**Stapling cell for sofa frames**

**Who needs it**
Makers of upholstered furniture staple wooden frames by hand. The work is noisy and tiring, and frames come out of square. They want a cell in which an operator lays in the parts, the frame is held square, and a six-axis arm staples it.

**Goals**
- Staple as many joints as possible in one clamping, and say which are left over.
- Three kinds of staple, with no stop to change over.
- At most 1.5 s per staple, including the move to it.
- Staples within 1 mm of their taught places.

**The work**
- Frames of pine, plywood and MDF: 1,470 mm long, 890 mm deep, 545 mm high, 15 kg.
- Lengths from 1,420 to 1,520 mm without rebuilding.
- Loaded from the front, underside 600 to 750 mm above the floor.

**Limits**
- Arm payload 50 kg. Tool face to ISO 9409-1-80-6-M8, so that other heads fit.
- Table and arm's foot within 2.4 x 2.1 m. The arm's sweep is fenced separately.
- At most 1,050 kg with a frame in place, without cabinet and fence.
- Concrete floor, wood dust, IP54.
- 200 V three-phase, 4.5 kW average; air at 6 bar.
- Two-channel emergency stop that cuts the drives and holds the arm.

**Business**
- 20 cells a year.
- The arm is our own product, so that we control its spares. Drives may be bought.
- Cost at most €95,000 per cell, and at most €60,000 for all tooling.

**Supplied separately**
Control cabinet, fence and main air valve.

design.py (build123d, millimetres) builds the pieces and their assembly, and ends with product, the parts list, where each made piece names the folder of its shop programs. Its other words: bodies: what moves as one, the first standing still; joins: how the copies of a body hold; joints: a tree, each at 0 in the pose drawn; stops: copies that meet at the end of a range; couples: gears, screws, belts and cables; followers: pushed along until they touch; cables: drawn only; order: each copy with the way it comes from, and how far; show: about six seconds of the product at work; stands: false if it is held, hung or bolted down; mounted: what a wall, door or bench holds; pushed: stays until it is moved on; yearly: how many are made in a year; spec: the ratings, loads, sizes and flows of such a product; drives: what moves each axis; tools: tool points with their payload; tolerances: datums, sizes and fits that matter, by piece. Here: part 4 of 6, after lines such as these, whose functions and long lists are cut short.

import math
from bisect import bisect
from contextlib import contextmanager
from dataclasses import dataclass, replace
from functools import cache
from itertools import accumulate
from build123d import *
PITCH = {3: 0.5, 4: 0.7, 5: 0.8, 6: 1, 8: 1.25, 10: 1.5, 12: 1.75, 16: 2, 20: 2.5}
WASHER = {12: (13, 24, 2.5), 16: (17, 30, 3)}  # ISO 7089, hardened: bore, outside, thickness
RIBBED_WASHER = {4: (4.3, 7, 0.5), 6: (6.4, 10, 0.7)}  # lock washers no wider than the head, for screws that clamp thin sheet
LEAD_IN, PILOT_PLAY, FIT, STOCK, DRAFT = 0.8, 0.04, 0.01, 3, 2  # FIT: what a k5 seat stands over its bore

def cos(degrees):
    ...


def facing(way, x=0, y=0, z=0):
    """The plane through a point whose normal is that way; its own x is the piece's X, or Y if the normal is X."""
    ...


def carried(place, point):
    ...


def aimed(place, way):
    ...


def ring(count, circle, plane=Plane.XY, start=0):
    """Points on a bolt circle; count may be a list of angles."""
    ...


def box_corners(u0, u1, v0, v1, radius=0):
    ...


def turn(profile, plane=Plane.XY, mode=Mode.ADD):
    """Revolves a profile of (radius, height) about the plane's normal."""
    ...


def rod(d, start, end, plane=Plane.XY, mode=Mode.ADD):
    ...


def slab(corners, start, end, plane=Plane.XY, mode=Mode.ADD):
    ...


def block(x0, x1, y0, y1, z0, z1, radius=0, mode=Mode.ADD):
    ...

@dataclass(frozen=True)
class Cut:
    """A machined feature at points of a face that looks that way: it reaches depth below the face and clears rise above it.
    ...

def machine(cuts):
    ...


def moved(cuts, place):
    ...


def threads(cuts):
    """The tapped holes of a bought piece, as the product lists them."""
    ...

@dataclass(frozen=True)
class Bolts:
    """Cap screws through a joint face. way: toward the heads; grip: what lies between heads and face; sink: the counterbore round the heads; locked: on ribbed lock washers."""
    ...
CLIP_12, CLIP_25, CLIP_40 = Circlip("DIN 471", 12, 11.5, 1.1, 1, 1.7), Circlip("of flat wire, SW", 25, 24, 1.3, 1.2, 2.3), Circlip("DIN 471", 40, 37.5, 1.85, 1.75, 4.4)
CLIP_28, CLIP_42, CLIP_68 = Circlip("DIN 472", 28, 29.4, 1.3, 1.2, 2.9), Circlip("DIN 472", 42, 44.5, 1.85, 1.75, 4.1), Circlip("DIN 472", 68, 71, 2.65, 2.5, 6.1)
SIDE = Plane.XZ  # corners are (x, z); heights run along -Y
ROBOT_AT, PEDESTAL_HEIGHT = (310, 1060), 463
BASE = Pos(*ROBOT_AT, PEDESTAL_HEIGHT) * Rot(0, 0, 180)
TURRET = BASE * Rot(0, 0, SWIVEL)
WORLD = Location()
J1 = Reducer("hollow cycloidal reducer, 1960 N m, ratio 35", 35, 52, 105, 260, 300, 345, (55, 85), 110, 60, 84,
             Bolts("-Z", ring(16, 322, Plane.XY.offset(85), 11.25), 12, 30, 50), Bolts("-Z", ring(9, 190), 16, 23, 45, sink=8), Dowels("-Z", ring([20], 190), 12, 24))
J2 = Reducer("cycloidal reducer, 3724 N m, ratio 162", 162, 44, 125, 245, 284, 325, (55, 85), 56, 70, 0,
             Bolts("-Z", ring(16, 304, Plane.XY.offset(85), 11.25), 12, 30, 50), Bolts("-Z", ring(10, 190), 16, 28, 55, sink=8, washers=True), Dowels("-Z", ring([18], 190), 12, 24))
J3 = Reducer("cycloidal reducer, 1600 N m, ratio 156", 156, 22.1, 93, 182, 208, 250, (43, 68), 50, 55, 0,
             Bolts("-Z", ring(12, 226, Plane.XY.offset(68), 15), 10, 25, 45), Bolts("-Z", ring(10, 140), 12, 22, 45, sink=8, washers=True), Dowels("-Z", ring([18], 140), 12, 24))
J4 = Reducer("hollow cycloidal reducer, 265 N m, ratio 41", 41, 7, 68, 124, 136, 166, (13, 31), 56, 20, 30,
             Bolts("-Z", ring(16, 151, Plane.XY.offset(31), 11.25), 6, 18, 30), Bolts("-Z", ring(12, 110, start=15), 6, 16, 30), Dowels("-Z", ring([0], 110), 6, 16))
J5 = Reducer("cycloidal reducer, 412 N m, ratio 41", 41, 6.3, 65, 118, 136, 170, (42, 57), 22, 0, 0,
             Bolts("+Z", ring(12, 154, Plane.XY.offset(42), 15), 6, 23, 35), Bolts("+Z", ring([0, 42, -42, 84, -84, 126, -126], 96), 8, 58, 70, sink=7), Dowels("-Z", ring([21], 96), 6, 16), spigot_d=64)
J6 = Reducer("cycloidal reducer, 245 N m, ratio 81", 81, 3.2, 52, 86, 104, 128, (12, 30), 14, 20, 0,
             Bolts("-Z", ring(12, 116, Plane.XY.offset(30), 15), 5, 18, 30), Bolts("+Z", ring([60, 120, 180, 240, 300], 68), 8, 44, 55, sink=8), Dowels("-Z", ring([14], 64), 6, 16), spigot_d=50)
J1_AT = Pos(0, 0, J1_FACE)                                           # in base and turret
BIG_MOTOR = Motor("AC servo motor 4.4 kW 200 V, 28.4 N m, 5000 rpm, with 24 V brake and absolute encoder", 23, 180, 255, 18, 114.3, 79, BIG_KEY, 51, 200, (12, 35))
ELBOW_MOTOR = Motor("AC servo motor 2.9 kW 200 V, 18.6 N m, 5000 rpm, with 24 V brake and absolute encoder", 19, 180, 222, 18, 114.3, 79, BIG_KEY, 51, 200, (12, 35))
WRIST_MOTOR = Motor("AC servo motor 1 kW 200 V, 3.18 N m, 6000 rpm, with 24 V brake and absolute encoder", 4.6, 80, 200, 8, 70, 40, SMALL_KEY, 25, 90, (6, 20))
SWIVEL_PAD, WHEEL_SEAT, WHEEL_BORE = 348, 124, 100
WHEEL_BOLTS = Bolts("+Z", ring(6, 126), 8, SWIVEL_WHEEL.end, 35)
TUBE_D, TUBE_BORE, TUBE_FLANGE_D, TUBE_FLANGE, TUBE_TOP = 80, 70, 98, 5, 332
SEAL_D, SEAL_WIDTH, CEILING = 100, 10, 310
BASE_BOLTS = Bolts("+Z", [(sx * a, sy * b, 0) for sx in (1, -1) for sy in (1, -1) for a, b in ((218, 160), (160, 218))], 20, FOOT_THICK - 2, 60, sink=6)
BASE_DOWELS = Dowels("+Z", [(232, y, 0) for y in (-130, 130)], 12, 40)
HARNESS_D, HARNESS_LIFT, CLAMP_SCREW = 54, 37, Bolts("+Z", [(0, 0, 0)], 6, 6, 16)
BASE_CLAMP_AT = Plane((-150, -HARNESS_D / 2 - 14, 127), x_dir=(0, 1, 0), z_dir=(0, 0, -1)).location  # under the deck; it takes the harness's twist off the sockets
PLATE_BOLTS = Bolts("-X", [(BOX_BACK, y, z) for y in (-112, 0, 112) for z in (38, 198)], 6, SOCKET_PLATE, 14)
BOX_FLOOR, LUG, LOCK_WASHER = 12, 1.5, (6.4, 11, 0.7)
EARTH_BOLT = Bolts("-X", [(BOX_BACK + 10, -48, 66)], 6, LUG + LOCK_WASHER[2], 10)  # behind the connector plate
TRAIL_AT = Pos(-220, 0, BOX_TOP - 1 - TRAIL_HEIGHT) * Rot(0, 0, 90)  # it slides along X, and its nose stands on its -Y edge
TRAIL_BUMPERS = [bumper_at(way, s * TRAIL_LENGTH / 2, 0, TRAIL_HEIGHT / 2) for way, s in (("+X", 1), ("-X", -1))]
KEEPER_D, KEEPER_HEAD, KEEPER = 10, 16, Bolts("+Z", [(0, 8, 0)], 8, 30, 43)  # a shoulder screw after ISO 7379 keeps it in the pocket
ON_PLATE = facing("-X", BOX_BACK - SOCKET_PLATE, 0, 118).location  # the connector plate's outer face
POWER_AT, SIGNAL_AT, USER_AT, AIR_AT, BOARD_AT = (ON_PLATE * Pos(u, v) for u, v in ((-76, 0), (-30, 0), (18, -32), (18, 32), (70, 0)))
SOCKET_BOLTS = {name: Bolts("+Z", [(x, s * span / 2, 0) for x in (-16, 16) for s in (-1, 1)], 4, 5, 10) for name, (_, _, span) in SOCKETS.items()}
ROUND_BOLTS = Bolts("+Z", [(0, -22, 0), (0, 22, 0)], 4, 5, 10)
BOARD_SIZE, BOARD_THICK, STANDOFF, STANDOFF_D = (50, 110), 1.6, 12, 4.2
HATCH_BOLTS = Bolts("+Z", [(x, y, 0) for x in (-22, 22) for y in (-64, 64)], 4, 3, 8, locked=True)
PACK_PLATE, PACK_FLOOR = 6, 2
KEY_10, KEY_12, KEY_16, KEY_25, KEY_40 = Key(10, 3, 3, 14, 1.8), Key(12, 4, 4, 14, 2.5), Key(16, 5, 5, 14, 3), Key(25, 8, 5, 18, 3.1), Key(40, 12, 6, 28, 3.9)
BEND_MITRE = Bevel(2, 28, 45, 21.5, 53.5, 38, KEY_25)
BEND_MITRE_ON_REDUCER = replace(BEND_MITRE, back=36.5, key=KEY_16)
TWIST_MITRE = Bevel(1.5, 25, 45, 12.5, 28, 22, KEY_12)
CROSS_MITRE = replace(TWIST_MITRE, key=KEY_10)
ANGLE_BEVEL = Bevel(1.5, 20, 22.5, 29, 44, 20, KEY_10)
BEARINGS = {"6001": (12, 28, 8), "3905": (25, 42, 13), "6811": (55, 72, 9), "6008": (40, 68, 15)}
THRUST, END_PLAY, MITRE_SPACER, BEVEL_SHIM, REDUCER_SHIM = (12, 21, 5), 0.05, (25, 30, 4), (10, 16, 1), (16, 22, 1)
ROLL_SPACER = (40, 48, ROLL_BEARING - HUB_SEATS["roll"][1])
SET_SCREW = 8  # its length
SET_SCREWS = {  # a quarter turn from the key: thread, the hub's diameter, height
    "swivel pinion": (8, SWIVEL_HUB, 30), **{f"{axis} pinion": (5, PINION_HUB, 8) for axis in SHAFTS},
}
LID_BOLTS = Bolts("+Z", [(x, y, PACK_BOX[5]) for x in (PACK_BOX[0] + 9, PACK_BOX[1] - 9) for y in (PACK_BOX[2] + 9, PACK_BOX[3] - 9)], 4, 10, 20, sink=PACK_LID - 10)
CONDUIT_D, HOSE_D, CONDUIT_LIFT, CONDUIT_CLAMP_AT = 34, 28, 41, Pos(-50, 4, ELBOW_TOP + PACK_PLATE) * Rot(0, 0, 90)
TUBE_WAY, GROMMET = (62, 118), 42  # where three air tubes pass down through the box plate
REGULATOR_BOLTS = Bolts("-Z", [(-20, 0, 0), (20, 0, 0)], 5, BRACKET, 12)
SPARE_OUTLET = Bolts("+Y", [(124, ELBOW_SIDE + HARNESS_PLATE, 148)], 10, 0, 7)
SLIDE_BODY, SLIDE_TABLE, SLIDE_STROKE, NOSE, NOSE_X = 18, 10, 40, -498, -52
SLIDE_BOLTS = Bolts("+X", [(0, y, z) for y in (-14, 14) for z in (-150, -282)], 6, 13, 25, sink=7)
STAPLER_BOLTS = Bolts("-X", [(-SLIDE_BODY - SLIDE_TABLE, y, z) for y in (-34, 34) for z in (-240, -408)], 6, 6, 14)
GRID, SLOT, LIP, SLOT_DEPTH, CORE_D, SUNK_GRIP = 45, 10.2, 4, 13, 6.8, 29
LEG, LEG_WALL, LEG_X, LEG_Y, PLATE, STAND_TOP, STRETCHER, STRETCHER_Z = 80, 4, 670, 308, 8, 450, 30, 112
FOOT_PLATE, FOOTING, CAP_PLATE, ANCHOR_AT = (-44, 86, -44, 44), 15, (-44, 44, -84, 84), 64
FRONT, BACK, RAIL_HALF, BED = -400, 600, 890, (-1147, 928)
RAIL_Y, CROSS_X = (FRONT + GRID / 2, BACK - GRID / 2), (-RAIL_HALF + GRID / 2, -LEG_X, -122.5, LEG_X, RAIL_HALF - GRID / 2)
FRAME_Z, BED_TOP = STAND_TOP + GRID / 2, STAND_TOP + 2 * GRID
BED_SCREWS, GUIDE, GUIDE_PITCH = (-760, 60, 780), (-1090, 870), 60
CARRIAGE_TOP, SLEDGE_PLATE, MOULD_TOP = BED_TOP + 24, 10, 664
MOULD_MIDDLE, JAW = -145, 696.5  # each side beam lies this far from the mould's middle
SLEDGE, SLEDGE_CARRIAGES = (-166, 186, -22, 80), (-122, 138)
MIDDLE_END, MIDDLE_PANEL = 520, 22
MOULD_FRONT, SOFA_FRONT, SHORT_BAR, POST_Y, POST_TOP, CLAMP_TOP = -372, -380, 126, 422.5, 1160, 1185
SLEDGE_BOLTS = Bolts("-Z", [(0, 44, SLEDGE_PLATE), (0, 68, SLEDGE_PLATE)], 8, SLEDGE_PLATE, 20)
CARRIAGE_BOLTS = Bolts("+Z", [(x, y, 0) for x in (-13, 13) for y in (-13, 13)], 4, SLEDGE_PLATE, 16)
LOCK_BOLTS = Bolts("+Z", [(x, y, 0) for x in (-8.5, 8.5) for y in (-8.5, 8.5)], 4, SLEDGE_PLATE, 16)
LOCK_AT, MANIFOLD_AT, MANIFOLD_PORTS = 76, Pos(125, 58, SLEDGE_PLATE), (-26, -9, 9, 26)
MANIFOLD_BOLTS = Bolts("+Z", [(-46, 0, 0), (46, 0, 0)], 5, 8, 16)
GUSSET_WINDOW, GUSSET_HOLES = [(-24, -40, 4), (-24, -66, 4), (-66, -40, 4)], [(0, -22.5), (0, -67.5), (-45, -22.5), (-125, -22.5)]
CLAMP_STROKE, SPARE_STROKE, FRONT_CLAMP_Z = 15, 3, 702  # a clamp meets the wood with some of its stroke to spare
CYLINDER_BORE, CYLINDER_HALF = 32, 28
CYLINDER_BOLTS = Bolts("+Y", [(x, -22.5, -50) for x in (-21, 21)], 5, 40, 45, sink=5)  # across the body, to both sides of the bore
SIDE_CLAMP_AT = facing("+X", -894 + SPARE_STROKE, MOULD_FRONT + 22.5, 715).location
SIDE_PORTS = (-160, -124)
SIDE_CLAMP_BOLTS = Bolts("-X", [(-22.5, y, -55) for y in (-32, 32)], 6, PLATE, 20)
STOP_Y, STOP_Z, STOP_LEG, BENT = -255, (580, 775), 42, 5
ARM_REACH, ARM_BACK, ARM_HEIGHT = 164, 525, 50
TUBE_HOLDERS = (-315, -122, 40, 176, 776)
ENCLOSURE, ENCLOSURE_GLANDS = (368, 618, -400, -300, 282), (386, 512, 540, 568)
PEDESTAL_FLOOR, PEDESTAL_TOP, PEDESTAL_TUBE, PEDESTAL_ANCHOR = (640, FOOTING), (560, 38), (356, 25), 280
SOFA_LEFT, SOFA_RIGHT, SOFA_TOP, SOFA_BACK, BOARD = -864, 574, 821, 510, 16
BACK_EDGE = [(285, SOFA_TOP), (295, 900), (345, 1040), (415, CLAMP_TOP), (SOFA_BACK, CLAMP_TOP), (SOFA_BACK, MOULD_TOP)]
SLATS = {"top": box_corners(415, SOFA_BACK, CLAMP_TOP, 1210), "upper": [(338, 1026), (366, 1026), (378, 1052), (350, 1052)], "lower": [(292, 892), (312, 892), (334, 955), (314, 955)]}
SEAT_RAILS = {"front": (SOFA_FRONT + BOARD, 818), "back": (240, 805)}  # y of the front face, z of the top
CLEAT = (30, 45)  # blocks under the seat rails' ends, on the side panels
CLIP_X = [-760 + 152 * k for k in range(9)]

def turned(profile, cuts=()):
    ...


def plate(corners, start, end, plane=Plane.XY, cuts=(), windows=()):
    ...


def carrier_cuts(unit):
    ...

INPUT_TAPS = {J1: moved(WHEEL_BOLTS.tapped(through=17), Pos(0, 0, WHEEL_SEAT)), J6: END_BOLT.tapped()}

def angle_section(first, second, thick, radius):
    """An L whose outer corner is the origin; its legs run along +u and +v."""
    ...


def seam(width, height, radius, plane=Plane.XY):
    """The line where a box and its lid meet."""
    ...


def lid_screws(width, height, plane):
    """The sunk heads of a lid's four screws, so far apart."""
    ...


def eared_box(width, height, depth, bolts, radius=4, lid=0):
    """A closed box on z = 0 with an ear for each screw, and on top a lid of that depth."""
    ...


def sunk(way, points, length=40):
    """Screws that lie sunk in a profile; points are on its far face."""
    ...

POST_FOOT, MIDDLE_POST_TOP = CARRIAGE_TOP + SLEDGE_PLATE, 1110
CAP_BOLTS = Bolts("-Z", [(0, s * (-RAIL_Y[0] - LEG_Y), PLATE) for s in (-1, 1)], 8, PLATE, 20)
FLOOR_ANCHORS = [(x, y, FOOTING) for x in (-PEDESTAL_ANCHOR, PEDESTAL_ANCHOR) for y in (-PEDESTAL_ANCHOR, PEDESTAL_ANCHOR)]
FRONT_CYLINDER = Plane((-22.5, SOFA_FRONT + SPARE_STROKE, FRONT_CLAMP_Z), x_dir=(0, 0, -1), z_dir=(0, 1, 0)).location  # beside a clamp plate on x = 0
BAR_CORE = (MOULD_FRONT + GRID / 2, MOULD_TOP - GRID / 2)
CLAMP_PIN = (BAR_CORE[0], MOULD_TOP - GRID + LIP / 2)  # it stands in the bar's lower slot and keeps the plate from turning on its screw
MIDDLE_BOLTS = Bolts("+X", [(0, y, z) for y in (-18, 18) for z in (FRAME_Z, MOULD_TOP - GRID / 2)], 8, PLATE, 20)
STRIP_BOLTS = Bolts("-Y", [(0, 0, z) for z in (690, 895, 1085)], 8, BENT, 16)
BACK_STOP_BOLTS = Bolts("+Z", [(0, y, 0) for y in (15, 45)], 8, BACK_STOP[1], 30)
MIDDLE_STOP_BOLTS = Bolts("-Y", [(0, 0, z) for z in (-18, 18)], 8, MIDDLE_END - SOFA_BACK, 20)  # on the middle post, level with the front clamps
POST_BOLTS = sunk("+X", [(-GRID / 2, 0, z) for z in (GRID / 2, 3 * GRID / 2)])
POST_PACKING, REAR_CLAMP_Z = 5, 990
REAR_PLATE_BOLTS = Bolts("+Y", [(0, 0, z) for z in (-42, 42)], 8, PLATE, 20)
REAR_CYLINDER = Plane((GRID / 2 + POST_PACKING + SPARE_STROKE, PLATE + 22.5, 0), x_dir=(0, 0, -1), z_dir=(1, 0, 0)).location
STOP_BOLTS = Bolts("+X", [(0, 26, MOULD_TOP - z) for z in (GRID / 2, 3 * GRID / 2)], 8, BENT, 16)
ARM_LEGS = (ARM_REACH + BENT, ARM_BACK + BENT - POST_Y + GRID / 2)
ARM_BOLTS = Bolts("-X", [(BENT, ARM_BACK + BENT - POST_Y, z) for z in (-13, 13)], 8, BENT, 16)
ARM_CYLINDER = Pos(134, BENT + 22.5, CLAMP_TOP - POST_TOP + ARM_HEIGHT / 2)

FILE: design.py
CLAMP_ARM_CUTS = [*ARM_BOLTS.cleared(), *moved(CYLINDER_BOLTS.tapped(through=BENT), ARM_CYLINDER)]


@cache
def make_clamp_arm():
    return plate(angle_section(*ARM_LEGS, BENT, BENT), -ARM_HEIGHT / 2, ARM_HEIGHT / 2, cuts=CLAMP_ARM_CUTS)


POST_PLATE_BOLTS = Bolts("-Y", [(0, 0, z) for z in (-32, 32)], 8, BENT, 16)
POST_JAW = Plane((-(MIDDLE_PANEL + GRID) / 2 - BENT, 0, 0), x_dir=(1, 0, 0), z_dir=(0, 0, -1))
POST_LEGS, POST_HALF = (110, 50), 44  # the short leg is the jaw that the clamp works against
POST_CYLINDER = Plane(((MIDDLE_PANEL - GRID) / 2 - SPARE_STROKE, -BENT - 22.5, 0), x_dir=(0, 0, -1), z_dir=(-1, 0, 0)).location
POST_PLATE_CUTS = [*POST_PLATE_BOLTS.cleared(), *moved(CYLINDER_BOLTS.tapped(through=BENT), POST_CYLINDER)]


def make_post_plate():
    return plate(angle_section(*POST_LEGS, BENT, BENT), -POST_HALF, POST_HALF, POST_JAW, POST_PLATE_CUTS)


# ---- Bought units of the table

@cache
def make_slot_nut(size):
    """A hammer nut across a slot that runs along X; z = 0 is the profile's face."""
    with BuildPart() as piece:
        turn([(size / 2, -LIP), (9, -LIP), (9, -7), (6, -11), (size / 2, -11)])
        block(-4.9, 4.9, -10, 10, -12, 0, mode=Mode.INTERSECT)
    return piece.part


@cache
def make_anchor(size):
    """Shank, washer and head; the length that goes into the concrete is left off"""
    with BuildPart() as piece:
        rod(size, -FOOTING, 0)
        rod(2 * size, 0, 3)
        slab([(p.X, p.Y) for p in ring(6, 1.5 * size / cos(30))], 3, 3 + 0.6 * size)
    return piece.part


GUIDE_HOLES = Bolts("+Z", [(x, 0, 0) for x in range(GUIDE[0] + 20, GUIDE[1], GUIDE_PITCH)], 4, 9, 20, sink=6)
GUIDE_BOLTS, GUIDE_ENDS = replace(GUIDE_HOLES, at=GUIDE_HOLES.at[::4]), Bolts("+Z", [(GUIDE[0] - 24, 0, 0), (GUIDE[1] + 24, 0, 0)], 8, 0, 10)
GUIDE_SECTION = [(-7.5, 0), (7.5, 0), (7.5, 5), (5.5, 7), (5.5, 9), (7.5, 11), (7.5, 15), (-7.5, 15), (-7.5, 11), (-5.5, 9), (-5.5, 7), (-7.5, 5)]


@cache
def make_guide_rail():
    return plate(GUIDE_SECTION, *GUIDE, Plane.YZ, GUIDE_HOLES.cleared())


@cache
def make_carriage():
    with BuildPart() as piece:
        block(-22, 22, -17, 17, -19.5, 0)
        block(-30, 30, -16, 16, -19.5, -1, 2)
        slab([(u + math.copysign(0.03, u), v * 1.002 - 24) for u, v in GUIDE_SECTION], -30, 30, Plane.YZ, Mode.SUBTRACT)
        machine(CARRIAGE_BOLTS.tapped())
    return piece.part


@cache
def make_rail_clamp():
    """It straddles the guide rail under a sledge plate; its knob stands out toward -Y."""
    knob = facing("-Y", z=-10)
    with BuildPart() as piece:
        block(-12.5, 12.5, -23.5, 23.5, -19.5, 0, 2)
        block(-13, 13, -7.5, 7.5, -20, -8.9, mode=Mode.SUBTRACT)
        turn([(0, 23.5), (5, 23.5), (5, 32), (14, 36), (14, 46, 3), (0, 46)], knob)
        for point in ring(6, 32, knob):
            rod(8, 32, 46, facing("-Y", *point), Mode.SUBTRACT)
        machine(LOCK_BOLTS.tapped())
    return piece.part


@cache
def make_clamp_cylinder():
    with BuildPart() as piece:
        block(-CYLINDER_HALF, CYLINDER_HALF, -22.5, 22.5, -76, -6 - CLAMP_STROKE, 2)
        rod(12.08, -40, -6, mode=Mode.SUBTRACT)
        rod(CYLINDER_BORE, -48 - CLAMP_STROKE, -40, mode=Mode.SUBTRACT)
        for z in (-30, -66):  # the vent's silencer, and the fitting
            rod(10, CYLINDER_HALF, CYLINDER_HALF + 8, facing("+X", z=z))
        machine(CYLINDER_BOLTS.cleared())
    return piece.part


@cache
def make_clamp_rod():
    return turned([(0, -48), (CYLINDER_BORE / 2 - 0.04, -48), (CYLINDER_BORE / 2 - 0.04, -40), (6, -40), (6, -6), (14, -6), (14, 0, 1), (0, 0)])


def make_side_cylinder():
    with BuildPart() as piece:
        slab(box_corners(-48, 48, -196, -12 - CLAMP_STROKE, 8), -22.5, 22.5, Plane.YZ)
        for y in (-14, 14):
            rod(12.08, -90, -12, facing("+Z", 0, y), Mode.SUBTRACT)
            rod(20.08, -98 - CLAMP_STROKE, -90, facing("+Z", 0, y), Mode.SUBTRACT)
        for z in (-90, -135, -170):
            rod(12, 19, 23, facing("-X", 0, 26, z), Mode.SUBTRACT)
        for z in (-180, -48):  # the end caps
            seam(45, 96, 1, Plane.XY.offset(z))
        for z in SIDE_PORTS:  # flow valves
            block(-12, 12, 48, 74, z - 12, z + 12, 3)
        machine(SIDE_CLAMP_BOLTS.tapped())
    return piece.part


def make_side_yoke():
    with BuildPart() as piece:
        block(-20, 20, -45, 45, -12, 0, 3)
        for y in (-14, 14):
            turn([(0, -98), (10, -98), (10, -90), (6, -90), (6, -12), (0, -12)], facing("+Z", 0, y))
    return piece.part


@cache
def make_tube_holder():
    """It is turned into a slot that runs along X, and its cable tie stands round the tubes; z = 0 is the profile's face."""
    with BuildPart() as piece:
        block(-4.9, 4.9, -9, 9, -7, -LIP)
        rod(9.8, -LIP, 0)
        block(-9, 9, -9, 25, 0, 2, 3)
        slab(box_corners(-6, 25, 0, 20, 8), -2.5, 2.5, Plane.YZ)
        slab(box_corners(-4.5, 23.5, 2, 18.5, 6.5), -2.5, 2.5, Plane.YZ, Mode.SUBTRACT)
    return piece.part


def make_manifold():
    with BuildPart() as piece:
        block(-54, 54, -18, 18, 0, 8, 2)
        block(-38, 38, -18, 18, 8, 38, 2)
        for x in MANIFOLD_PORTS:
            rod(11, -28, 28, facing("-Y", x, 0, 22))
        machine(MANIFOLD_BOLTS.cleared())
    return piece.part


def ears(span):
    return Bolts("+Z", [(-span / 2, 0, 0), (span / 2, 0, 0)], 4, 5, 16)


STOP_BOX_BOLTS, SWITCH_BOLTS, SELECTOR_BOLTS, LAMP_BOLTS = ears(86), ears(70), ears(148), ears(40)
ENCLOSURE_BOLTS = Bolts("-Z", [(x, RAIL_Y[0], STAND_TOP) for x in (ENCLOSURE[0] + 40, ENCLOSURE[1] - 40)], 8, 4, 16)
DOOR_BOLT = Bolts("-Y", [(sum(ENCLOSURE[:2]) / 2, ENCLOSURE[2] + 10, STAND_TOP - 38)], 6, 14, 25)



def make_stop_box():
    return eared_box(68, 68, 50, STOP_BOX_BOLTS, 6, lid=20)


def make_stop_button():
    return turned([(0, 50), (12, 50), (12, 64), (20, 64), (20, 72, 5), (10, 79, 8), (0, 79)])


def selector(plane):
    """A rotary switch with its bezel, on that plane."""
    rod(26, 0, 6, plane)
    slab(box_corners(-3, 3, -12, 12, 2), 6, 20, plane)


def make_start_switch():
    with BuildPart() as piece:
        add(eared_box(52, 52, 36, SWITCH_BOLTS, lid=10))
        block(-11, 11, 8, 23, 36, 37)  # the holder of its label
        selector(Plane.XY.offset(36))
    return piece.part


def make_selector_box():
    """It hangs under the front rail: z points down, and the switches look along +Y."""
    with BuildPart() as piece:
        add(eared_box(130, 70, 64, SELECTOR_BOLTS))
        seam(130, 58, 1, facing("+Y", 0, 20, 35))
        lid_screws(114, 46, facing("+Y", 0, 35, 33))
        for x in (-36, 0, 36):
            selector(facing("+Y", x, 35, 38))
            block(x - 13, x + 13, 35, 36, 8, 22)
    return piece.part


def make_enclosure():
    x0, x1, y0, y1, z0 = ENCLOSURE
    middle = (x0 + x1) / 2
    with BuildPart() as piece:
        block(x0, x1, y0 + 10, y1, z0, STAND_TOP)
        block(x0 + 2, x1 - 2, y0 + 10, y1 - 2, z0 + 2, STAND_TOP - 4, mode=Mode.SUBTRACT)
        block(middle - 10, middle + 10, y0 + 10, y0 + 30, STAND_TOP - 50, STAND_TOP - 4)
        block(x0 + 30, x1 - 30, y1 - 50, y1 - 2, z0 + 30, z0 + 100, 3)  # fieldbus module, safety relay and terminals
        for x in ENCLOSURE_GLANDS:
            rod(18, z0 - 14, z0, facing("+Z", x, y0 + 35))
            rod(11, z0 - 14, z0 + 2, facing("+Z", x, y0 + 35), Mode.SUBTRACT)
        machine([*ENCLOSURE_BOLTS.cleared(), *DOOR_BOLT.tapped()])
    return piece.part


def make_enclosure_door():
    x0, x1, y0, _, z0 = ENCLOSURE
    middle = (x0 + x1) / 2
    with BuildPart() as piece:
        slab(box_corners(x0, x1, z0, STAND_TOP - 2, 4), -y0 - 10, -y0, SIDE)
        slab(box_corners(x0 + 2, x1 - 2, z0 + 2, STAND_TOP - 56, 3), -y0 - 10, -y0 - 2, SIDE, Mode.SUBTRACT)
        slab(box_corners(middle - 16, middle + 22, STAND_TOP - 52, STAND_TOP - 24, 3), -y0, 4 - y0, SIDE)
        machine(DOOR_BOLT.cleared())
    return piece.part


def make_lamp_foot():
    """Screwed to a rail's back face, z = 0; the pole stands along +Y."""
    with BuildPart() as piece:
        block(-30, 30, -14, 22, 0, 5, 4)
        block(-10, 10, 10, 22, 0, 36)
        turn([(0, 22), (9, 22), (9, 46), (25, 50), (25, 66), (0, 66)], facing("+Y", z=26))
        machine(LAMP_BOLTS.cleared())
    return piece.part


@cache
def make_lamp_tier():
    return turned([(0, 0), (25, 0), (25, 42, 2), (0, 42)])


def make_lamp_cap():
    return turned([(0, 0), (25, 0), (25, 56, 5), (0, 56)])


# ================================================================ The work: a sofa frame

def across(corners, x0, x1):
    return plate(corners, x0, x1, Plane.YZ)


def seat_rail_section(which):
    y, top = SEAT_RAILS[which]
    return box_corners(y, y + 45, top - 28, top)


def notched(corners, x0, x1, *more):
    with BuildPart() as piece:
        slab(corners, x0, x1, Plane.YZ)
        for notch in (SLATS["upper"], SLATS["lower"], *more):
            slab(notch, x0, x1, Plane.YZ, Mode.SUBTRACT)
    return piece.part


def make_front_board():
    return across(box_corners(SOFA_FRONT, SOFA_FRONT + BOARD, MOULD_TOP, SOFA_TOP), SOFA_LEFT, SOFA_RIGHT - BOARD)


def make_right_panel():
    return across([(SOFA_FRONT, MOULD_TOP), (SOFA_FRONT, SOFA_TOP), *BACK_EDGE], SOFA_RIGHT - BOARD, SOFA_RIGHT)


def make_left_board():
    return across(box_corners(SOFA_FRONT, 380, MOULD_TOP + 2, SOFA_TOP), SOFA_LEFT - 30, SOFA_LEFT)


def make_left_panel():
    return notched([(SOFA_FRONT + BOARD, MOULD_TOP), (SOFA_FRONT + BOARD, 808), (283, 808), *BACK_EDGE[1:]], SOFA_LEFT, SOFA_LEFT + 22)


@cache
def make_cleat(which):
    """It stands beside x = 0, under that rail."""
    y, top = SEAT_RAILS[which]
    return across(box_corners(y, y + CLEAT[1], MOULD_TOP + 20, top - 28), 0, CLEAT[0])


def make_middle_panel():
    return notched([(SOFA_FRONT + BOARD, MOULD_TOP), *seat_rail_section("front")[:2], (-250, 750), (-150, 725), (80, 725), (215, 790), (240, 805), (285, 805), *BACK_EDGE[1:]],
                   MOULD_MIDDLE - MIDDLE_PANEL / 2, MOULD_MIDDLE + MIDDLE_PANEL / 2, seat_rail_section("back"))


def make_top_rail():
    return across(SLATS["top"], SOFA_LEFT, SOFA_RIGHT)


def make_upper_slat():
    return across(SLATS["upper"], SOFA_LEFT, SOFA_RIGHT - BOARD)


def make_lower_slat():
    return across(SLATS["lower"], SOFA_LEFT, SOFA_RIGHT - BOARD)


def seat_rail(which):
    y, top = SEAT_RAILS[which]
    return plate(seat_rail_section(which), SOFA_LEFT + 22, SOFA_RIGHT - BOARD, Plane.YZ, [Cut("drill", "+Z", [(x, y + 14, top) for x in CLIP_X], 6, 14)])


def make_front_seat_rail():
    return seat_rail("front")


def make_back_seat_rail():
    return seat_rail("back")


@cache
def make_spring_clip():
    with BuildPart() as piece:
        block(-11, 11, -11, 17, 0, 9, 3)
        rod(6.04, -12, 0)
        rod(4.5, -11, 11, facing("+X", 0, 10, 4.5), Mode.SUBTRACT)
    return piece.part


# ================================================================ What the pieces are

PIECES, PLACES, BODIES, JOINS, ORDER = {}, {}, {}, [], []
OPEN_STEPS = [ORDER]
BLUE, BLACK, STEEL, ALUMINIUM, DARK = "#123fc0 paint", "#17120f paint", "steel", "anodised aluminium", "#3a3733 paint"
IRON, ALLOY, GEAR_STEEL, MILD, WROUGHT, EXTRUDED = "cast iron", "aluminium A356", "case-hardening steel 16MnCr5", "mild steel S235", "aluminium 6061-T6", "aluminium 6063-T6"


def made(material, finish, *names):
    for name in names:
        PIECES[name] = {"folder": name.lower().replace(" ", "_"), "material": material, "finish": finish}


def bought(name, what, finish=None, grams=None, cuts=(), **more):
    entry = {"bought": what, "finish": finish, "grams": grams and round(grams), "threads": threads(cuts), **more}
    PIECES[name] = {word: value for word, value in entry.items() if value}


def stud(d, start, end):
    return [{"male": True, "d": d, "pitch": PITCH[d], "from": [0, 0, start], "to": [0, 0, end]}]


made(IRON, BLUE, "Base", "Turret")
made(ALLOY, BLUE, "Lower arm", "Elbow housing", "Forearm", "Wrist housing", "Swing body", "Shield cover")
made(GEAR_STEEL, STEEL, "Swivel wheel", "Swivel pinion", "Roll gear", "Bend gear", "Twist gear", "Roll pinion", "Bend pinion", "Twist pinion")
made("hardened shaft steel", STEEL, "Bend shaft", "Twist shaft")
made("steel C45", STEEL, "Roll shaft", "Cross shaft", "Inclined shaft", "Cross sleeve", "Harness tube")
made("steel C45", BLUE, "Tool flange")
made(WROUGHT, "aluminium", "Neck sleeve", "Idler block")
made(WROUGHT, BLUE, "Bend cover")
made(MILD, BLUE, "Shoulder cover", "Elbow cover", "Oval cover", "Connector plate", "Battery cover")
made(MILD, STEEL, "Pivot cap")
made("FR4", "green", "Battery board")
made(MILD, "#7d6b43 paint", "Box plate", "Regulator rail")
made(MILD, "#b9a273 paint", "Harness bracket")
made(WROUGHT, ALUMINIUM, "Head adapter", "Head top plate", "Head bar", "Head deck", "Head upright", "Sledge plate", "Back stop", "Middle stop", "Post packing")
made(EXTRUDED, ALUMINIUM, "Long rail", "Cross rail", "Guide bed", "Side beam", "Middle beam", "Short bar", "Side post", "Middle post")
made(MILD, BLACK, "Leg", "Long stretcher", "Short stretcher", "Rear beam", "Foot plate", "Cap plate", "Pedestal floor", "Pedestal tube", "Pedestal rib", "Pedestal top")
made(MILD, DARK, "Gusset", "Clamp gusset", "Clamp plate", "Middle bracket", "Post strip", "Side stop", "Clamp arm", "Post plate", "Rear clamp plate")
made("steel C45", "blackened steel", "Trailing stop")

REDUCERS = {"Swivel": J1, "Shoulder": J2, "Elbow": J3, "Roll": J4, "Bend": J5, "Twist": J6}
for axis, unit in REDUCERS.items():
    bought(f"{axis} reducer case", unit.name, BLUE, 380 * unit.kilograms)
    bought(f"{axis} reducer carrier", unit.name, STEEL if unit in (J1, J5) else BLUE, 580 * unit.kilograms, carrier_cuts(unit))
    bought(f"{axis} reducer input", unit.name, STEEL, cuts=INPUT_TAPS.get(unit, ()), material="alloy steel 42CrMo4")
MOTORS = {"Main": BIG_MOTOR, "Elbow": ELBOW_MOTOR, "Wrist": WRIST_MOTOR}
for size, motor in MOTORS.items():
    bought(f"{size} motor stator", motor.name, "#1d1814 paint", 600 * motor.kilograms)
    bought(f"{size} motor brake", motor.name, "#1d1814 paint", 120 * motor.kilograms)
    bought(f"{size} motor encoder", motor.name, "#1d1814 paint", 30 * motor.kilograms)
    bought(f"{size} motor rotor", motor.name, STEEL, 250 * motor.kilograms)
BEVELS = {"Bend mitre": BEND_MITRE, "Bend reducer mitre": BEND_MITRE_ON_REDUCER, "Twist mitre": TWIST_MITRE, "Cross mitre": CROSS_MITRE, "Angle bevel": ANGLE_BEVEL}
for name, bevel in BEVELS.items():
    bought(name, f"hardened spiral bevel gear, module {bevel.module}, {bevel.teeth} teeth, shaft angle {2 * bevel.cone:g}, bore {bevel.key.d}", STEEL, material="alloy steel 42CrMo4")
KEYS = {key.name(): key for key in (KEY_10, KEY_12, KEY_16, KEY_25, KEY_40)}
for name, spec in KEYS.items():
    bought(name, f"parallel key DIN 6885-{1 if spec.width == spec.height else 3} A {name[4:]}", STEEL, material="steel C45")
CIRCLIPS = {clip.name(): clip for clip in (CLIP_12, CLIP_25, CLIP_40, CLIP_28, CLIP_42, CLIP_68)}
for name, clip in CIRCLIPS.items():
    bought(name, f"circlip {clip.standard} {clip.d} x {clip.thick}", "blackened steel", material="spring steel", flexible=True)
for number, sizes in BEARINGS.items():
    for side in ("inner", "outer"):
        bought(f"Bearing {number} {side}", "BEARING 6001" if number == "6001" else f"sealed ball bearing {number}, {' x '.join(map(str, sizes))}", STEEL, material="bearing steel 100Cr6")
bought("Small needle bearing", "drawn cup needle bearing HK1210", STEEL, 5)
bought("Large needle bearing", "drawn cup needle bearing HK2516", STEEL, 27)
bought("Steady bush", "drive shaft bush: an oiled sintered bearing 12 x 20 in a ribbed rubber sleeve, for a 15.6 bore", "black rubber", 6, material="rubber NBR")
bought("Thrust bearing", "thrust ball bearing F12-21M, 12 x 21 x 5", STEEL, 7)
RINGS = {"Mitre spacer": MITRE_SPACER, "Bevel shim": BEVEL_SHIM, "Reducer shim": REDUCER_SHIM, "Roll spacer": ROLL_SPACER}
for name, sizes in RINGS.items():
    bought(name, f"ground {'shim' if 'shim' in name else 'spacer'} ring {' x '.join(f'{size:g}' for size in sizes)}", STEEL, material="steel C45")
bought("End washer", "shaft end washer 4.3 x 14 x 2", STEEL, material="steel C45")
for size in WASHER:
    bought(f"Washer M{size}", f"ISO7089 M{size}", STEEL)
bought("Roll seal", "radial shaft seal 40 x 55 x 7", "black rubber", 15, material="rubber NBR")
bought("Bend seal", "narrow radial shaft seal 60 x 72 x 4", "black rubber", 10, material="rubber NBR")
bought("Harness bush", "cable bush with a rounded mouth, for a 70 mm bore", "black plastic", 18, material="PA6")
bought("Oil seal", "radial shaft seal 80 x 100 x 10", "black rubber", 45, material="rubber NBR")
bought("Grease plug", "screw plug M10 with seal", BLUE, 10, threads=stud(10, 0, -10))
bought("Bumper", "polyurethane buffer 40 x 8 with M8 stud", "black rubber", 30, threads=stud(8, 0, -10))
bought("Shoulder screw", f"shoulder screw ISO 7379 {KEEPER_D} x {KEEPER.grip}, M{KEEPER.size}", "blackened steel", 29, threads=stud(KEEPER.size, 0, KEEPER.grip - KEEPER.length))
bought("Spring pin", "spring pin ISO 8752 10 x 16", "blackened steel", 6)
bought("Standoff", f"STANDOFF M3x{STANDOFF}")
bought("Power socket", "keyed heavy-duty socket, size 24 B, 500 V, modular: six poles of 70 A, three of 40 A, twelve of 16 A", "#9a9c9e paint", 420)
bought("Signal socket", "keyed heavy-duty socket, size 16 B, 250 V, 72 poles of 10 A", "#9a9c9e paint", 320)
bought("Earth lug", "ring cable lug M6, 6 mm2", "copper", 3)
bought("Lock washer", "toothed lock washer DIN 6798 A 6.4", "zinc steel", material="spring steel")
bought("User socket", "round flanged socket, 17 poles, 2.7 A", "black plastic", 60)
bought("Air inlet", "flanged air coupling G3/8", "brass", 90)
bought("Grommet", f"rubber grommet for a {GROMMET} mm hole in {PACK_PLATE} mm plate", "black rubber", 10, material="rubber NBR")
bought("Nut M6", "ISO4032 M6", "zinc steel")
bought("Conduit clamp", f"conduit holder {HARNESS_D} mm", "black plastic", 45, material="PA6")
bought("Harness post", f"conduit holder {HARNESS_D} mm on a post", "black plastic", 65, material="PA6")
bought("Conduit end", f"conduit end holder {HARNESS_D} mm on a steel angle", "blackened steel", 260, material="mild steel S235")
bought("Outlet cap", "screw cap for the place of a spare air outlet", "#e2451d plastic", 12, material="PA6", threads=stud(10, 0, -SPARE_OUTLET.length))
bought("Conduit post", f"conduit holder {CONDUIT_D} mm on a post", "#7d6b43 plastic", 50, material="PA6")
bought("Hose clamp", "conduit holder 28 mm", "black plastic", 22, material="PA6")
bought("Valve box", "terminal box 400 x 165 x 110 with fieldbus module 24 V and air distributor", "#b9b4a2 paint", 3200, LID_BOLTS.tapped())
bought("Valve box lid", "lid of a terminal box 400 x 165", "#b9b4a2 paint", 800)
bought("Regulator", "air regulator G1/4, 1 to 10 bar", "#77776a plastic", 350, REGULATOR_BOLTS.tapped())
SLIDE, STAPLER = "guided air cylinder with slide table, bore 25, stroke 40, 6 bar", "automatic pneumatic stapler, 6 bar, with long magazine and staples"
bought("Slide body", SLIDE, ALUMINIUM, 1100, SLIDE_BOLTS.tapped())
bought("Slide table", SLIDE, ALUMINIUM, 500, STAPLER_BOLTS.tapped(through=SLIDE_TABLE))
bought("Stapler", STAPLER, "#b4b6b4 paint", 3000)
bought("Staple strip", STAPLER, "#b8773f paint", 250)
bought("Head valves", "valve terminal with fieldbus node, three 5/2 and three 3/2 valves, 24 V 6 W", "#2b3036 plastic", 650)
bought("Junction box", "sensor junction box 24 V", "#bdb5a0 plastic", 220)
bought("Slot nut M8", "hammer nut M8 for a 10 mm slot", "zinc steel", 6, [Cut("tap", "+Z", [(0, 0, -LIP)], 8, 7)])
bought("Slot nut M4", "hammer nut M4 for a 10 mm slot", "zinc steel", 7, [Cut("tap", "+Z", [(0, 0, -LIP)], 4, 7)])
bought("Table anchor", "concrete screw M12 with washer head", "zinc steel", material="bolt steel 23MnB4", threads=stud(12, 0, -FOOTING))
bought("Pedestal anchor", "concrete screw M20 with washer head", "zinc steel", material="bolt steel 23MnB4", threads=stud(20, 0, -FOOTING))
bought("Guide rail", "linear guide size 15, 1960 long, with carriages", STEEL, 2800)
bought("Carriage", "linear guide size 15, 1960 long, with carriages", "#2f6b45 plastic", 180, CARRIAGE_BOLTS.tapped())
bought("Rail clamp", "hand clamp for a linear guide size 15, holds 1200 N", "#3a3733 paint", 160, LOCK_BOLTS.tapped())
CYLINDER, GUIDED = "single-acting free-mount air cylinder with return spring, bore 32, stroke 15, 6 bar", "twin-rod air cylinder, bore 20, stroke 15, 6 bar"
bought("Clamp cylinder", CYLINDER, ALUMINIUM, 230)
bought("Clamp rod", CYLINDER, STEEL, 70)
bought("Side cylinder", GUIDED, "#b7c4c2 paint", 1500, SIDE_CLAMP_BOLTS.tapped())
bought("Side yoke", GUIDED, "blackened steel", 450)
bought("Tube holder", "quarter-turn clip with cable tie, for a 10 mm slot", "black plastic", 3, material="PA6")
bought("Manifold", "valve block, six valves and eight ports, 24 V 2 W each", "#e6dcc4 plastic", 260)
bought("Stop box", "emergency stop station, two channels, 24 V", "#f2c014 plastic", 180)
bought("Stop button", "emergency stop station, two channels, 24 V", "#e2311d plastic", 30)
bought("Start switch", "selector switch in a box, 24 V", "white plastic", 110)
bought("Selector box", "box with three selector switches, 24 V", "#d8d5cb plastic", 380)
bought("Enclosure", "steel enclosure 250 x 170 x 100 with fieldbus module and safety relay 24 V", "#b5c6cb paint", 2600, DOOR_BOLT.tapped())
bought("Enclosure door", "door of a steel enclosure 250 x 170", "#b5c6cb paint", 600)
for name, finish in (("Lamp foot", "black"), ("Green lamp", "#19d97a"), ("Red lamp", "#d8121c"), ("Lamp cap", "black")):
    bought(name, "signal tower 24 V 3 W", f"{finish} plastic", 70)
PINE, PLY = "#eac36f paint", "#c58f35 paint"
for name, wood in (("Front board", "#e3c3a0 paint"), ("Right panel", "#eec244 paint"), ("Left board", PINE), ("Left panel", PLY), ("Middle panel", PLY), ("Top rail", PINE),
                   ("Upper slat", PINE), ("Lower slat", PINE), ("Front seat rail", PINE), ("Back seat rail", "#e6b184 paint"), ("Front cleat", PINE), ("Back cleat", PLY)):
    bought(name, f"workpiece: {name.lower()} of a sofa frame", wood, material="MDF" if name == "Front board" else "plywood" if "panel" in name or "board" in name else "pine", prop=True)
bought("Spring clip", "workpiece: seat spring clip", "white plastic", 3, material="PA6", prop=True)


# ================================================================ Where they go, and in what order

# The arm's and the head's screws go in with threadlocker, and the faces round the grease rooms and the connector plate take liquid sealant; neither is drawn nor listed as a join
# Gears and bearings are greased as they go in. Each gear room has an inlet and an outlet plug, through which it is filled at the end.
# The wrist's spur gears and pinions slide onto their keys by hand and are bonded with anaerobic retaining compound, so that nothing is pressed against bearings or teeth.

def copy(name, place, body="frame"):
    PLACES.setdefault(name, []).append(place)
    label = f"{name}-{len(PLACES[name])}"
    BODIES.setdefault(body, []).append(label)
    return label


def put(copies, frame=None, way="+Z", travel=60, first=None):
    """A step of the order: the copies come from that way of the frame. first."""
    moves = {"path": [aimed(frame, first) * Vector(first).length, aimed(frame, way) * travel]} if first else {"from": aimed(frame, way), "travel": travel} if frame else {}
    OPEN_STEPS[-1].append({"put": list(copies), **moves})


def fit(name, place, body="frame", way=None, travel=60, frame=None):
    """One copy as a step of its own; way is in its own axes unless a frame is given."""
    label = copy(name, place, body)
    put([label], (frame or place) if way else None, way, travel)
    return label


@contextmanager
def aside(name, frame, way, travel, first=None):
    """A group that is built on the bench and then comes from that way."""
    steps = []
    OPEN_STEPS[-1].append({"group": name, "steps": steps})
    OPEN_STEPS.append(steps)
    yield
    OPEN_STEPS.pop()
    put([f"@{name}"], frame, way, travel, first)


def join(how, first, *others):
    JOINS.extend([first, other, how] for other in others)


def screw(bolts, frame, body="frame", singly=False, painted=False, travel=0):
    """painted: their heads take the arm's last coat."""
    if bolts.washers:
        put([copy(f"Washer M{bolts.size}", frame * facing(bolts.way, *head).location, body) for head in bolts.heads()], frame, bolts.way, bolts.sink + 4)
    if bolts.locked:
        washer = f"{'Painted lock washer' if painted else 'Lock washer'} M{bolts.size}"
        bought(washer, f"ribbed lock washer {' x '.join(map(str, RIBBED_WASHER[bolts.size]))}", BLUE if painted else "zinc steel", material="spring steel")
        put([copy(washer, frame * facing(bolts.way, *head).location, body) for head in bolts.heads()], frame, bolts.way, bolts.sink + 4)
    name = f"{'Painted screw' if painted else 'Screw'} M{bolts.size}x{bolts.length}"
    bought(name, f"ISO4762 M{bolts.size}x{bolts.length}", BLUE if painted else "zinc steel", **({"material": "bolt steel 23MnB4"} if painted else {}))
    copies = [copy(name, frame * facing(bolts.way, *head).location * Pos(0, 0, bolts.lift()), body) for head in bolts.heads()]
    for step in [[one] for one in copies] if singly else [copies]:
        put(step, frame, bolts.way, travel or bolts.length + bolts.sink + 4)


def into_slot(name, at, along, normal):
    """A hammer foot drops into a slot that runs along that way, and is turned a quarter."""
    label = copy(name, Plane(at, x_dir=along, z_dir=normal).location)
    OPEN_STEPS[-1].append({"put": [label], "turn": {"at": at, "axis": normal, "angle": 90}, "from": normal, "travel": 13})
    return label


def slot_nuts(bolts, along, frame=WORLD):
    for point in bolts.at:
        into_slot(f"Slot nut M{bolts.size}", carried(frame, point), along, aimed(frame, bolts.way))


def plugs(name, bolts, frame, body):
    put([copy(name, frame * facing(bolts.way, *Vector(p)).location, body) for p in bolts.at], frame, bolts.way, 14)


def set_screw(gear_name, place, body, shaft_d):
    size, _, z = SET_SCREWS[gear_name.lower()]
    bought(name := f"Set screw M{size}", f"ISO4026 M{size}x{SET_SCREW}", "blackened steel")
    fit(name, place * facing("+Y", 0, shaft_d / 2 + SET_SCREW, z).location, body, "+Z", 12)


def reducer(axis, case, carrier, drive, way=None, travel=0):
    """Each of case, carrier and drive is (place, body); gives the three copies."""
    parts = [copy(f"{axis} reducer {part}", *where) for part, where in (("case", case), ("carrier", carrier), ("input", drive))]
    put(parts, case[0] if way else None, way, travel)
    dowel(REDUCERS[axis].dowels, *carrier, parts[1])
    return parts


def motor(size, place, body, axis, angle=0, pinion=None):
    """Fits a motor; gives stator, rotor and pinion. The pinion is keyed on first and bonded with retaining compound, so that no press loads the motor's bearings."""
    turning, spec = place * Rot(0, 0, angle), MOTORS[size]
    parts = [copy(f"{size} motor stator", place, body), copy(f"{size} motor rotor", turning, f"{axis} rotor")]
    unit = parts + [copy(f"{size} motor {part}", place, body) for part in ("brake", "encoder")]
    if pinion:
        with aside(f"{axis} motor", place, "-Z", 420):
            put(unit)
            parts.append(fit(pinion, turning, f"{axis} rotor", "+Z", 90))
            join("glue", *parts[1:])
            set_screw(pinion, turning, f"{axis} rotor", spec.key.d - 2 * FIT)
    else:
        put(unit, place, "-Z", 150)
    screw(spec.bolts(), place, body)
    return parts


def bearing(number, place, inner_body, outer_body, way, travel):
    rings = [copy(f"Bearing {number} inner", place, inner_body), copy(f"Bearing {number} outer", place, outer_body)]
    put(rings, place, way, travel)
    return rings


def key(spec, place, z, body, way):
    """It comes along its shaft from that way, and drops into its seat."""
    put([copy(spec.name(), place * Pos(0, 0, z), body)], place, way, spec.length + 6, first=(spec.sunk + 0.5, 0, 0))


def pressed(name, place, body, shaft, way, travel=60):
    label = fit(name, place, body, way, travel)
    join("press", shaft, label)
    return label


def dowel(dowels, frame, body, first):
    bought(name := f"Dowel {dowels.d}x{dowels.length}", f"ISO2338 {dowels.d}x{dowels.length}")
    pins = [copy(name, frame * facing(dowels.way, *Vector(point)).location * Pos(0, 0, -dowels.length / 2), body) for point in dowels.at]
    put(pins, frame, dowels.way, dowels.length)
    join("press", first, *pins)


def circlip(retainer, frame, body, holder, way, travel):
    clip = retainer.clip
    join("snap", holder, fit(clip.name(), frame * Pos(0, 0, retainer.z - clip.thick * (retainer.side < 0)), body, way, travel))


def bevel(name, place, body, shaft, travel=20):
    """Pressed on over its key from its apex's side, up to a shim behind its hub."""
    spec = BEVELS[name]
    fit("Reducer shim" if spec.key is KEY_16 else "Bevel shim", place * Pos(0, 0, spec.back), body, "-Z", travel)
    key(spec.key, place, spec.key_at(), body, "-Z")
    return pressed(name, place, body, shaft, "-Z", travel)


# ---- The table's stand and frame
LEGS = [(sx * LEG_X, sy * LEG_Y) for sx in (-1, 1) for sy in (-1, 1)]
FEET = [Pos(x, y) * Rot(0, 0, 0 if x > 0 else 180) for x, y in LEGS]
MOUNTED, legs = [], []
for foot in FEET:
    MOUNTED.append(fit("Foot plate", foot, way="+Z"))
    legs.append(fit("Leg", foot * Pos(0, 0, FOOTING), way="+Z"))
    join("weld", legs[-1], MOUNTED[-1], fit("Cap plate", foot * Pos(0, 0, STAND_TOP - PLATE), way="+Z"))
for k, s in enumerate((-1, 1)):
    join("weld", fit("Long stretcher", facing("+X", LEG / 2 - LEG_X, s * (LEG_Y + 17), STRETCHER_Z).location, way=(0, s, 0), frame=WORLD), legs[k], legs[k + 2])
    join("weld", fit("Short stretcher", facing("+Y", s * (LEG_X - 17), LEG / 2 - LEG_Y, STRETCHER_Z).location, way="+Z", frame=WORLD), legs[2 * k], legs[2 * k + 1])

join("weld", fit("Rear beam", facing("+X", LEG / 2 - LEG_X, LEG_Y, STAND_TOP - PLATE - LEG / 2).location, way="+Y", travel=100, frame=WORLD), legs[1], legs[3])
ANCHORS = [copy("Table anchor", foot * Pos(ANCHOR_AT, 0, FOOTING)) for foot in FEET]
put(ANCHORS, WORLD, "+Z", 20)

with aside("table frame", WORLD, "+Z", 40):
    put([copy("Cross rail", facing("+Y", x, FRONT + GRID, FRAME_Z).location) for x in CROSS_X])
    for y, roll in zip(RAIL_Y, (180, 0)):
        rail = facing("+X", -RAIL_HALF, y, FRAME_Z).location * Rot(0, 0, roll)
        fit("Long rail", rail, way="+X")
        screw(sunk("+X", [(-GRID / 2, 0, RAIL_HALF + x) for x in CROSS_X], 45), rail)
    for x, y in LEGS:
        for point in CAP_BOLTS.at:
            under_long_rail = y + point[1] < FRONT + GRID
            slot_nuts(replace(CAP_BOLTS, at=[point]), (1, 0, 0) if under_long_rail else (0, 1, 0), Pos(x, y, STAND_TOP - PLATE))
for x, y in LEGS:
    screw(CAP_BOLTS, Pos(x, y, STAND_TOP - PLATE))

JAWS = {s: MOULD_MIDDLE + s * JAW for s in (1, -1)}
for y, inward in zip(RAIL_Y, (1, -1)):
    bed_bolts = sunk("+Z", [(x, y, STAND_TOP + GRID) for x in BED_SCREWS])
    slot_nuts(bed_bolts, (1, 0, 0))
    fit("Guide bed", facing("+X", BED[0], y, BED_TOP - GRID / 2).location, way="+Y")
    screw(bed_bolts, WORLD)
    slot_nuts(GUIDE_BOLTS, (1, 0, 0), Pos(0, y, BED_TOP))
    carriages = [Pos(x + s * u, y, CARRIAGE_TOP) for s, x in JAWS.items() for u in SLEDGE_CARRIAGES]
    put([guide := copy("Guide rail", Pos(0, y, BED_TOP)), *(copy("Carriage", place) for place in carriages)], WORLD)
    screw(GUIDE_BOLTS, Pos(0, y, BED_TOP))
    slot_nuts(GUIDE_ENDS, (1, 0, 0), Pos(0, y, BED_TOP))
    plugs("Bumper", GUIDE_ENDS, Pos(0, y, BED_TOP), "frame")
    for s, x in JAWS.items():
        flipped, lock = s * inward < 0, Pos(x + s * LOCK_AT, y, CARRIAGE_TOP) * Rot(0, 0, 90 - 90 * inward)
        join("clamp", fit("Rail clamp", lock, way="+Z", travel=24), guide)
        fit("Sledge plate", Plane((x, y, CARRIAGE_TOP + SLEDGE_PLATE * flipped), x_dir=(s, 0, 0), z_dir=(0, 0, s * inward)).location, way="+Z", frame=WORLD)
        screw(LOCK_BOLTS, lock)
    for place in carriages:
        screw(CARRIAGE_BOLTS, place)

# ---- The mould: two side beams, and a middle beam. For another length of frame the side beams slide along the guides, once their rail clamps are opened;
CLAMPS, PRESSES_ON = {}, {"side clamp": "Left board-1"}


def clamp(name, place, work=None):
    """A cylinder that presses on that copy of the work; without one it is a rest, which runs out to its own stop."""
    CLAMPS[name] = (place, copy("Clamp cylinder", place), copy("Clamp rod", place * Pos(0, 0, -SPARE_STROKE if work else 0), name))
    put(CLAMPS[name][1:], place, "+Y", 30)
    screw(CYLINDER_BOLTS, place)
    if work:
        PRESSES_ON[name] = work


BEAMS = []
for s, x in JAWS.items():
    side, outward = ("right", "+X") if s > 0 else ("left", "-X")
    under = replace(SLEDGE_BOLTS, at=[(x, y + inward * v, POST_FOOT) for y, inward in zip(RAIL_Y, (1, -1)) for _, v, _ in SLEDGE_BOLTS.at])
    with aside(f"{side} beam", WORLD, "+Z", 30):
        BEAMS.append(fit("Side beam", facing("+Y", x, MOULD_FRONT, MOULD_TOP - GRID).location))
        slot_nuts(under, (0, 1, 0))
    screw(under, WORLD)
    bar_end = x - s * (GRID / 2 + SHORT_BAR)
    on_gusset = [(x + s * u, MOULD_FRONT, MOULD_TOP + v) for u, v in GUSSET_HOLES]
    fit("Short bar", facing(outward, bar_end, *BAR_CORE).location, way="+Z", frame=WORLD)
    slot_nuts(Bolts("-Y", on_gusset[2:], 8, PLATE, 20), (1, 0, 0))
    fit("Gusset" if s > 0 else "Clamp gusset", Plane((x, MOULD_FRONT - PLATE * (s < 0), MOULD_TOP), x_dir=(s, 0, 0), z_dir=(0, -s, 0)).location, way="+Z", travel=100, frame=WORLD)
    screw(Bolts("-Y", on_gusset[2:], 8, PLATE, 20), WORLD)
    screw(Bolts("-Y", on_gusset[:2], 8, PLATE, 25), WORLD)
    clamp_plate = Pos(bar_end - PLATE * (s > 0), 0, 0)
    with aside(f"{side} clamp plate", WORLD, (-s, 0, 0), 20):
        pressed("Spring pin", facing(outward, bar_end - s * PLATE, *CLAMP_PIN).location, "frame", fit("Clamp plate", clamp_plate), "+Z", 20)
    screw(Bolts((-s, 0, 0), [(bar_end, *BAR_CORE)], 8, PLATE, 25), WORLD)
    clamp(f"{side} front clamp", clamp_plate * FRONT_CYLINDER, "Front board-1")
    packing = POST_PACKING * (s < 0)
    post = Pos(x + s * (GRID + packing), POST_Y, POST_FOOT) * Rot(0, 0, 0 if s > 0 else 180)
    slot_nuts(POST_BOLTS, (0, 1, 0), post * Pos(-packing, 0, 0))
    if packing:
        fit("Post packing", post * Pos(-GRID / 2 - packing, 0, 0), way="+X")
    fit("Side post", post, way="+X")
    screw(replace(POST_BOLTS, length=POST_BOLTS.length + packing), post)
    if packing:
        rear_plate = Pos(post.position.X, POST_Y + GRID / 2, REAR_CLAMP_Z)
        slot_nuts(REAR_PLATE_BOLTS, (0, 0, 1), rear_plate)
        fit("Rear clamp plate", rear_plate, way="+Y")
        screw(REAR_PLATE_BOLTS, rear_plate)
        clamp("rear clamp", rear_plate * REAR_CYLINDER, "Left panel-1")
    arm = Plane((x + s * (3 * GRID / 2 + BENT + packing), ARM_BACK + BENT, POST_TOP - ARM_HEIGHT / 2), x_dir=(-s, 0, 0), z_dir=(0, 0, s)).location
    slot_nuts(ARM_BOLTS, (0, 0, 1), arm)
    fit("Clamp arm", arm, way="-X")
    screw(ARM_BOLTS, arm)
    spot = carried(arm, ARM_CYLINDER.position)
    clamp(f"{side} rest", Pos(spot.X, spot.Y, CLAMP_TOP) * Rot(0, 0, 180))
    back_stop = Pos(x, SOFA_BACK, MOULD_TOP)
    slot_nuts(BACK_STOP_BOLTS, (0, 1, 0), back_stop)
    fit("Back stop", back_stop, way="+Z")
    screw(BACK_STOP_BOLTS, back_stop)
CLAMPS["side clamp"] = (SIDE_CLAMP_AT, copy("Side cylinder", SIDE_CLAMP_AT), copy("Side yoke", SIDE_CLAMP_AT * Pos(0, 0, -SPARE_STROKE), "side clamp"))
put(CLAMPS["side clamp"][1:], SIDE_CLAMP_AT, "+X", 40)
screw(SIDE_CLAMP_BOLTS, SIDE_CLAMP_AT)

BEAMS.append(fit("Middle beam", facing("+Y", MOULD_MIDDLE, MOULD_FRONT, MOULD_TOP - GRID / 2).location, way="+Z", frame=WORLD))
MIDDLE_POST = Pos(MOULD_MIDDLE + GRID / 2, MIDDLE_END + GRID / 2, POST_FOOT)
fit("Middle post", MIDDLE_POST, way="+Y")
screw(sunk("+Y", [(0, -GRID / 2, 3 * GRID / 2)], 45), MIDDLE_POST)
POST_PLATE = Pos(MOULD_MIDDLE + GRID / 2, MIDDLE_END, MIDDLE_POST_TOP - 42)
for y in (-318, MIDDLE_END + GRID / 2 - MIDDLE_BOLTS.at[-1][1]):  # the rear bracket takes hold of the post too
    bracket = Pos(MOULD_MIDDLE + GRID, y, 0)
    for point in MIDDLE_BOLTS.at:
        on_post = y + point[1] > MIDDLE_END and point[2] > POST_FOOT
        slot_nuts(replace(MIDDLE_BOLTS, at=[point]), (0, 0, 1) if on_post else (0, 1, 0), bracket)
    fit("Middle bracket", bracket, way="+X", travel=30)
    screw(MIDDLE_BOLTS, bracket)
for name, place, bolts, along in [
    ("Post plate", POST_PLATE, POST_PLATE_BOLTS, (0, 0, 1)),
    ("Middle stop", Pos(MIDDLE_POST.position.X, MIDDLE_END, FRONT_CLAMP_Z), MIDDLE_STOP_BOLTS, (0, 0, 1)),
    ("Post strip", Pos(JAWS[1] + GRID, POST_Y - GRID / 2, 0), STRIP_BOLTS, (0, 0, 1)),
    ("Side stop", Pos(SOFA_RIGHT, STOP_Y, 0), STOP_BOLTS, (0, 1, 0)),
    ("Start switch", facing("-Y", 688, FRONT, FRAME_Z).location, SWITCH_BOLTS, (1, 0, 0)),
    ("Selector box", facing("-Z", 60, RAIL_Y[0], STAND_TOP).location, SELECTOR_BOLTS, (1, 0, 0)),
    ("Enclosure", WORLD, ENCLOSURE_BOLTS, (1, 0, 0)),
]:
    slot_nuts(bolts, along, place)
    fit(name, place, way=bolts.way, travel=30)
    screw(bolts, place)
clamp("middle clamp", POST_PLATE * POST_CYLINDER, "Middle panel-1")
fit("Enclosure door", WORLD, way="-Y")
screw(DOOR_BOLT, WORLD)
join("clamp", "Guide bed-1", *(into_slot("Tube holder", (x, FRONT, BED_TOP - GRID / 2), (1, 0, 0), (0, -1, 0)) for x in TUBE_HOLDERS))
MANIFOLD = Pos(JAWS[1], RAIL_Y[0], CARRIAGE_TOP) * MANIFOLD_AT
fit("Manifold", MANIFOLD, way="+Z")
screw(MANIFOLD_BOLTS, MANIFOLD)
STOP_BOX = facing("-Y", 786, FRONT, FRAME_Z).location
slot_nuts(STOP_BOX_BOLTS, (1, 0, 0), STOP_BOX)
put([copy("Stop box", STOP_BOX), copy("Stop button", STOP_BOX)], STOP_BOX)
screw(STOP_BOX_BOLTS, STOP_BOX)
LAMP = Plane((752, BACK, BED_TOP - GRID / 2), x_dir=(-1, 0, 0), z_dir=(0, 1, 0)).location
slot_nuts(LAMP_BOLTS, (1, 0, 0), LAMP)
put([copy("Lamp foot", LAMP), *(copy(name, Pos(carried(LAMP, (0, 66 + 42 * k, 26)))) for k, name in enumerate(("Green lamp", "Red lamp", "Lamp cap")))], LAMP)
screw(LAMP_BOLTS, LAMP)

# ---- The sofa frame. Its two sides (panel, board and cleats) and its front (board and seat rail) come ready stapled from a flat table. In the mould the sides and the middle panel
# stand on the beams, and the front, the rails and the slats lie on their cleats and in their notches. The clamps close the glued joints, and the arm staples each rail
# from above to what lies under it: the front board's face is beyond its reach, and no staple goes in there.
CLEATS_X = (SOFA_LEFT + 22, SOFA_RIGHT - BOARD - CLEAT[0])
with aside("sofa frame", WORLD, "+Z", 600):
    panels = [fit("Left panel", WORLD), fit("Middle panel", WORLD, way="+Z"), fit("Right panel", WORLD, way="+X")]
    join("glue", fit("Left board", WORLD, way="-X"), panels[0])
    cleats = {which: [fit(f"{which.title()} cleat", Pos(x, 0, 0), way="+Z") for x in CLEATS_X] for which in SEAT_RAILS}
    for panel, *blocks in zip(panels[::2], *cleats.values()):
        join("glue", panel, *blocks)
    join("glue", fit("Back seat rail", WORLD, way="+Z"), *panels, *cleats["back"])
    for name in ("Lower slat", "Upper slat"):
        join("glue", fit(name, WORLD, way="-Y"), *panels)
    join("glue", fit("Top rail", WORLD, way="+Z"), *panels)
    join("glue", front_rail := fit("Front seat rail", WORLD, way="+Z"), panels[1], *cleats["front"])
    join("glue", fit("Front board", WORLD, way="-Y"), front_rail, *panels)
    for which, (y, top) in SEAT_RAILS.items():
        clips = [copy("Spring clip", Pos(x, y + 14, top)) for x in CLIP_X]
        put(clips, WORLD, "+Z", 16)
        join("press", f"{which.title()} seat rail-1", *clips)
for panel, beam in zip(panels, (BEAMS[1], BEAMS[2], BEAMS[0])):
    join("rests", panel, beam)

# ---- Pedestal, base and turret
PEDESTAL = Pos(*ROBOT_AT)
MOUNTED.append(fit("Pedestal floor", PEDESTAL, way="+Z"))
pedestal_tube = fit("Pedestal tube", PEDESTAL * Pos(0, 0, PEDESTAL_FLOOR[1]), way="+Z")
for angle in range(45, 360, 90):
    join("weld", fit("Pedestal rib", PEDESTAL * Rot(0, 0, angle) * Pos(PEDESTAL_TUBE[0] / 2, 0, PEDESTAL_FLOOR[1]), way="+X"), pedestal_tube, MOUNTED[-1])
join("weld", pedestal_tube, MOUNTED[-1], pedestal_top := fit("Pedestal top", BASE, way="+Z"))
dowel(BASE_DOWELS, BASE, "frame", pedestal_top)
ANCHORS += (pedestal_anchors := [copy("Pedestal anchor", PEDESTAL * Pos(point)) for point in FLOOR_ANCHORS])
put(pedestal_anchors, WORLD, "+Z", 30)

with aside("foot", BASE, "+Z", 40):
    turret = fit("Turret", TURRET, "turret")
    pressed("Oil seal", TURRET * Pos(0, 0, CEILING + 2), "turret", turret, "-Z", 100)
    with aside("swivel reducer", TURRET, "-Z", 130):
        SWIVEL_UNIT = reducer("Swivel", (TURRET * J1_AT, "turret"), (BASE * J1_AT, "frame"), (TURRET * J1_AT, "swivel wheel"))
        fit("Swivel wheel", TURRET * J1_AT * Pos(0, 0, WHEEL_SEAT), "swivel wheel", "+Z")
        screw(WHEEL_BOLTS, TURRET * J1_AT * Pos(0, 0, WHEEL_SEAT), "swivel wheel")
    screw(J1.case_bolts, TURRET * J1_AT, "turret", painted=True)
    with aside("base", BASE, "-Z", 200):
        harness_tube = pressed("Harness tube", BASE * J1_AT * Pos(0, 0, -TUBE_FLANGE), "frame", fit("Base", BASE), "+Z", 20)
        pressed("Harness bush", BASE * Pos(0, 0, TUBE_TOP), "frame", harness_tube, "+Z", 20)
        with aside("trailing stop", BASE, "+Z", 60):
            fit("Trailing stop", BASE * TRAIL_AT, "trailing stop")
            for bumper in TRAIL_BUMPERS:
                plugs("Bumper", bumper, BASE * TRAIL_AT, "trailing stop")
        fit("Shoulder screw", BASE * TRAIL_AT * Pos(KEEPER.at[0]), way="+Z")
    screw(J1.carrier_bolts, BASE * J1_AT)
    fit("Harness post", BASE * BASE_CLAMP_AT, way="+Z", travel=140)
    screw(CLAMP_SCREW, BASE * BASE_CLAMP_AT)
screw(BASE_BOLTS, BASE, singly=True)
EARTH_AT = BASE * facing("-X", *EARTH_BOLT.at[0]).location * Rot(0, 0, 90)
fit("Earth lug", EARTH_AT, way="+Z", travel=20)
fit("Lock washer", EARTH_AT * Pos(0, 0, LUG), way="+Z", travel=20)
screw(EARTH_BOLT, BASE)
with aside("connector plate", BASE * ON_PLATE, "+Z", 60):
    fit("Connector plate", BASE)
    for name, at in (("Power socket", POWER_AT), ("Signal socket", SIGNAL_AT), ("User socket", USER_AT), ("Air inlet", AIR_AT)):
        fit(name, BASE * at, way="+Z", travel=30)
        screw(SOCKET_BOLTS.get(name, ROUND_BOLTS), BASE * at)
screw(PLATE_BOLTS, BASE, painted=True)
BOARD_PLACE = BASE * BOARD_AT * facing("-Z", z=HATCH_BOLTS.grip - STANDOFF).location
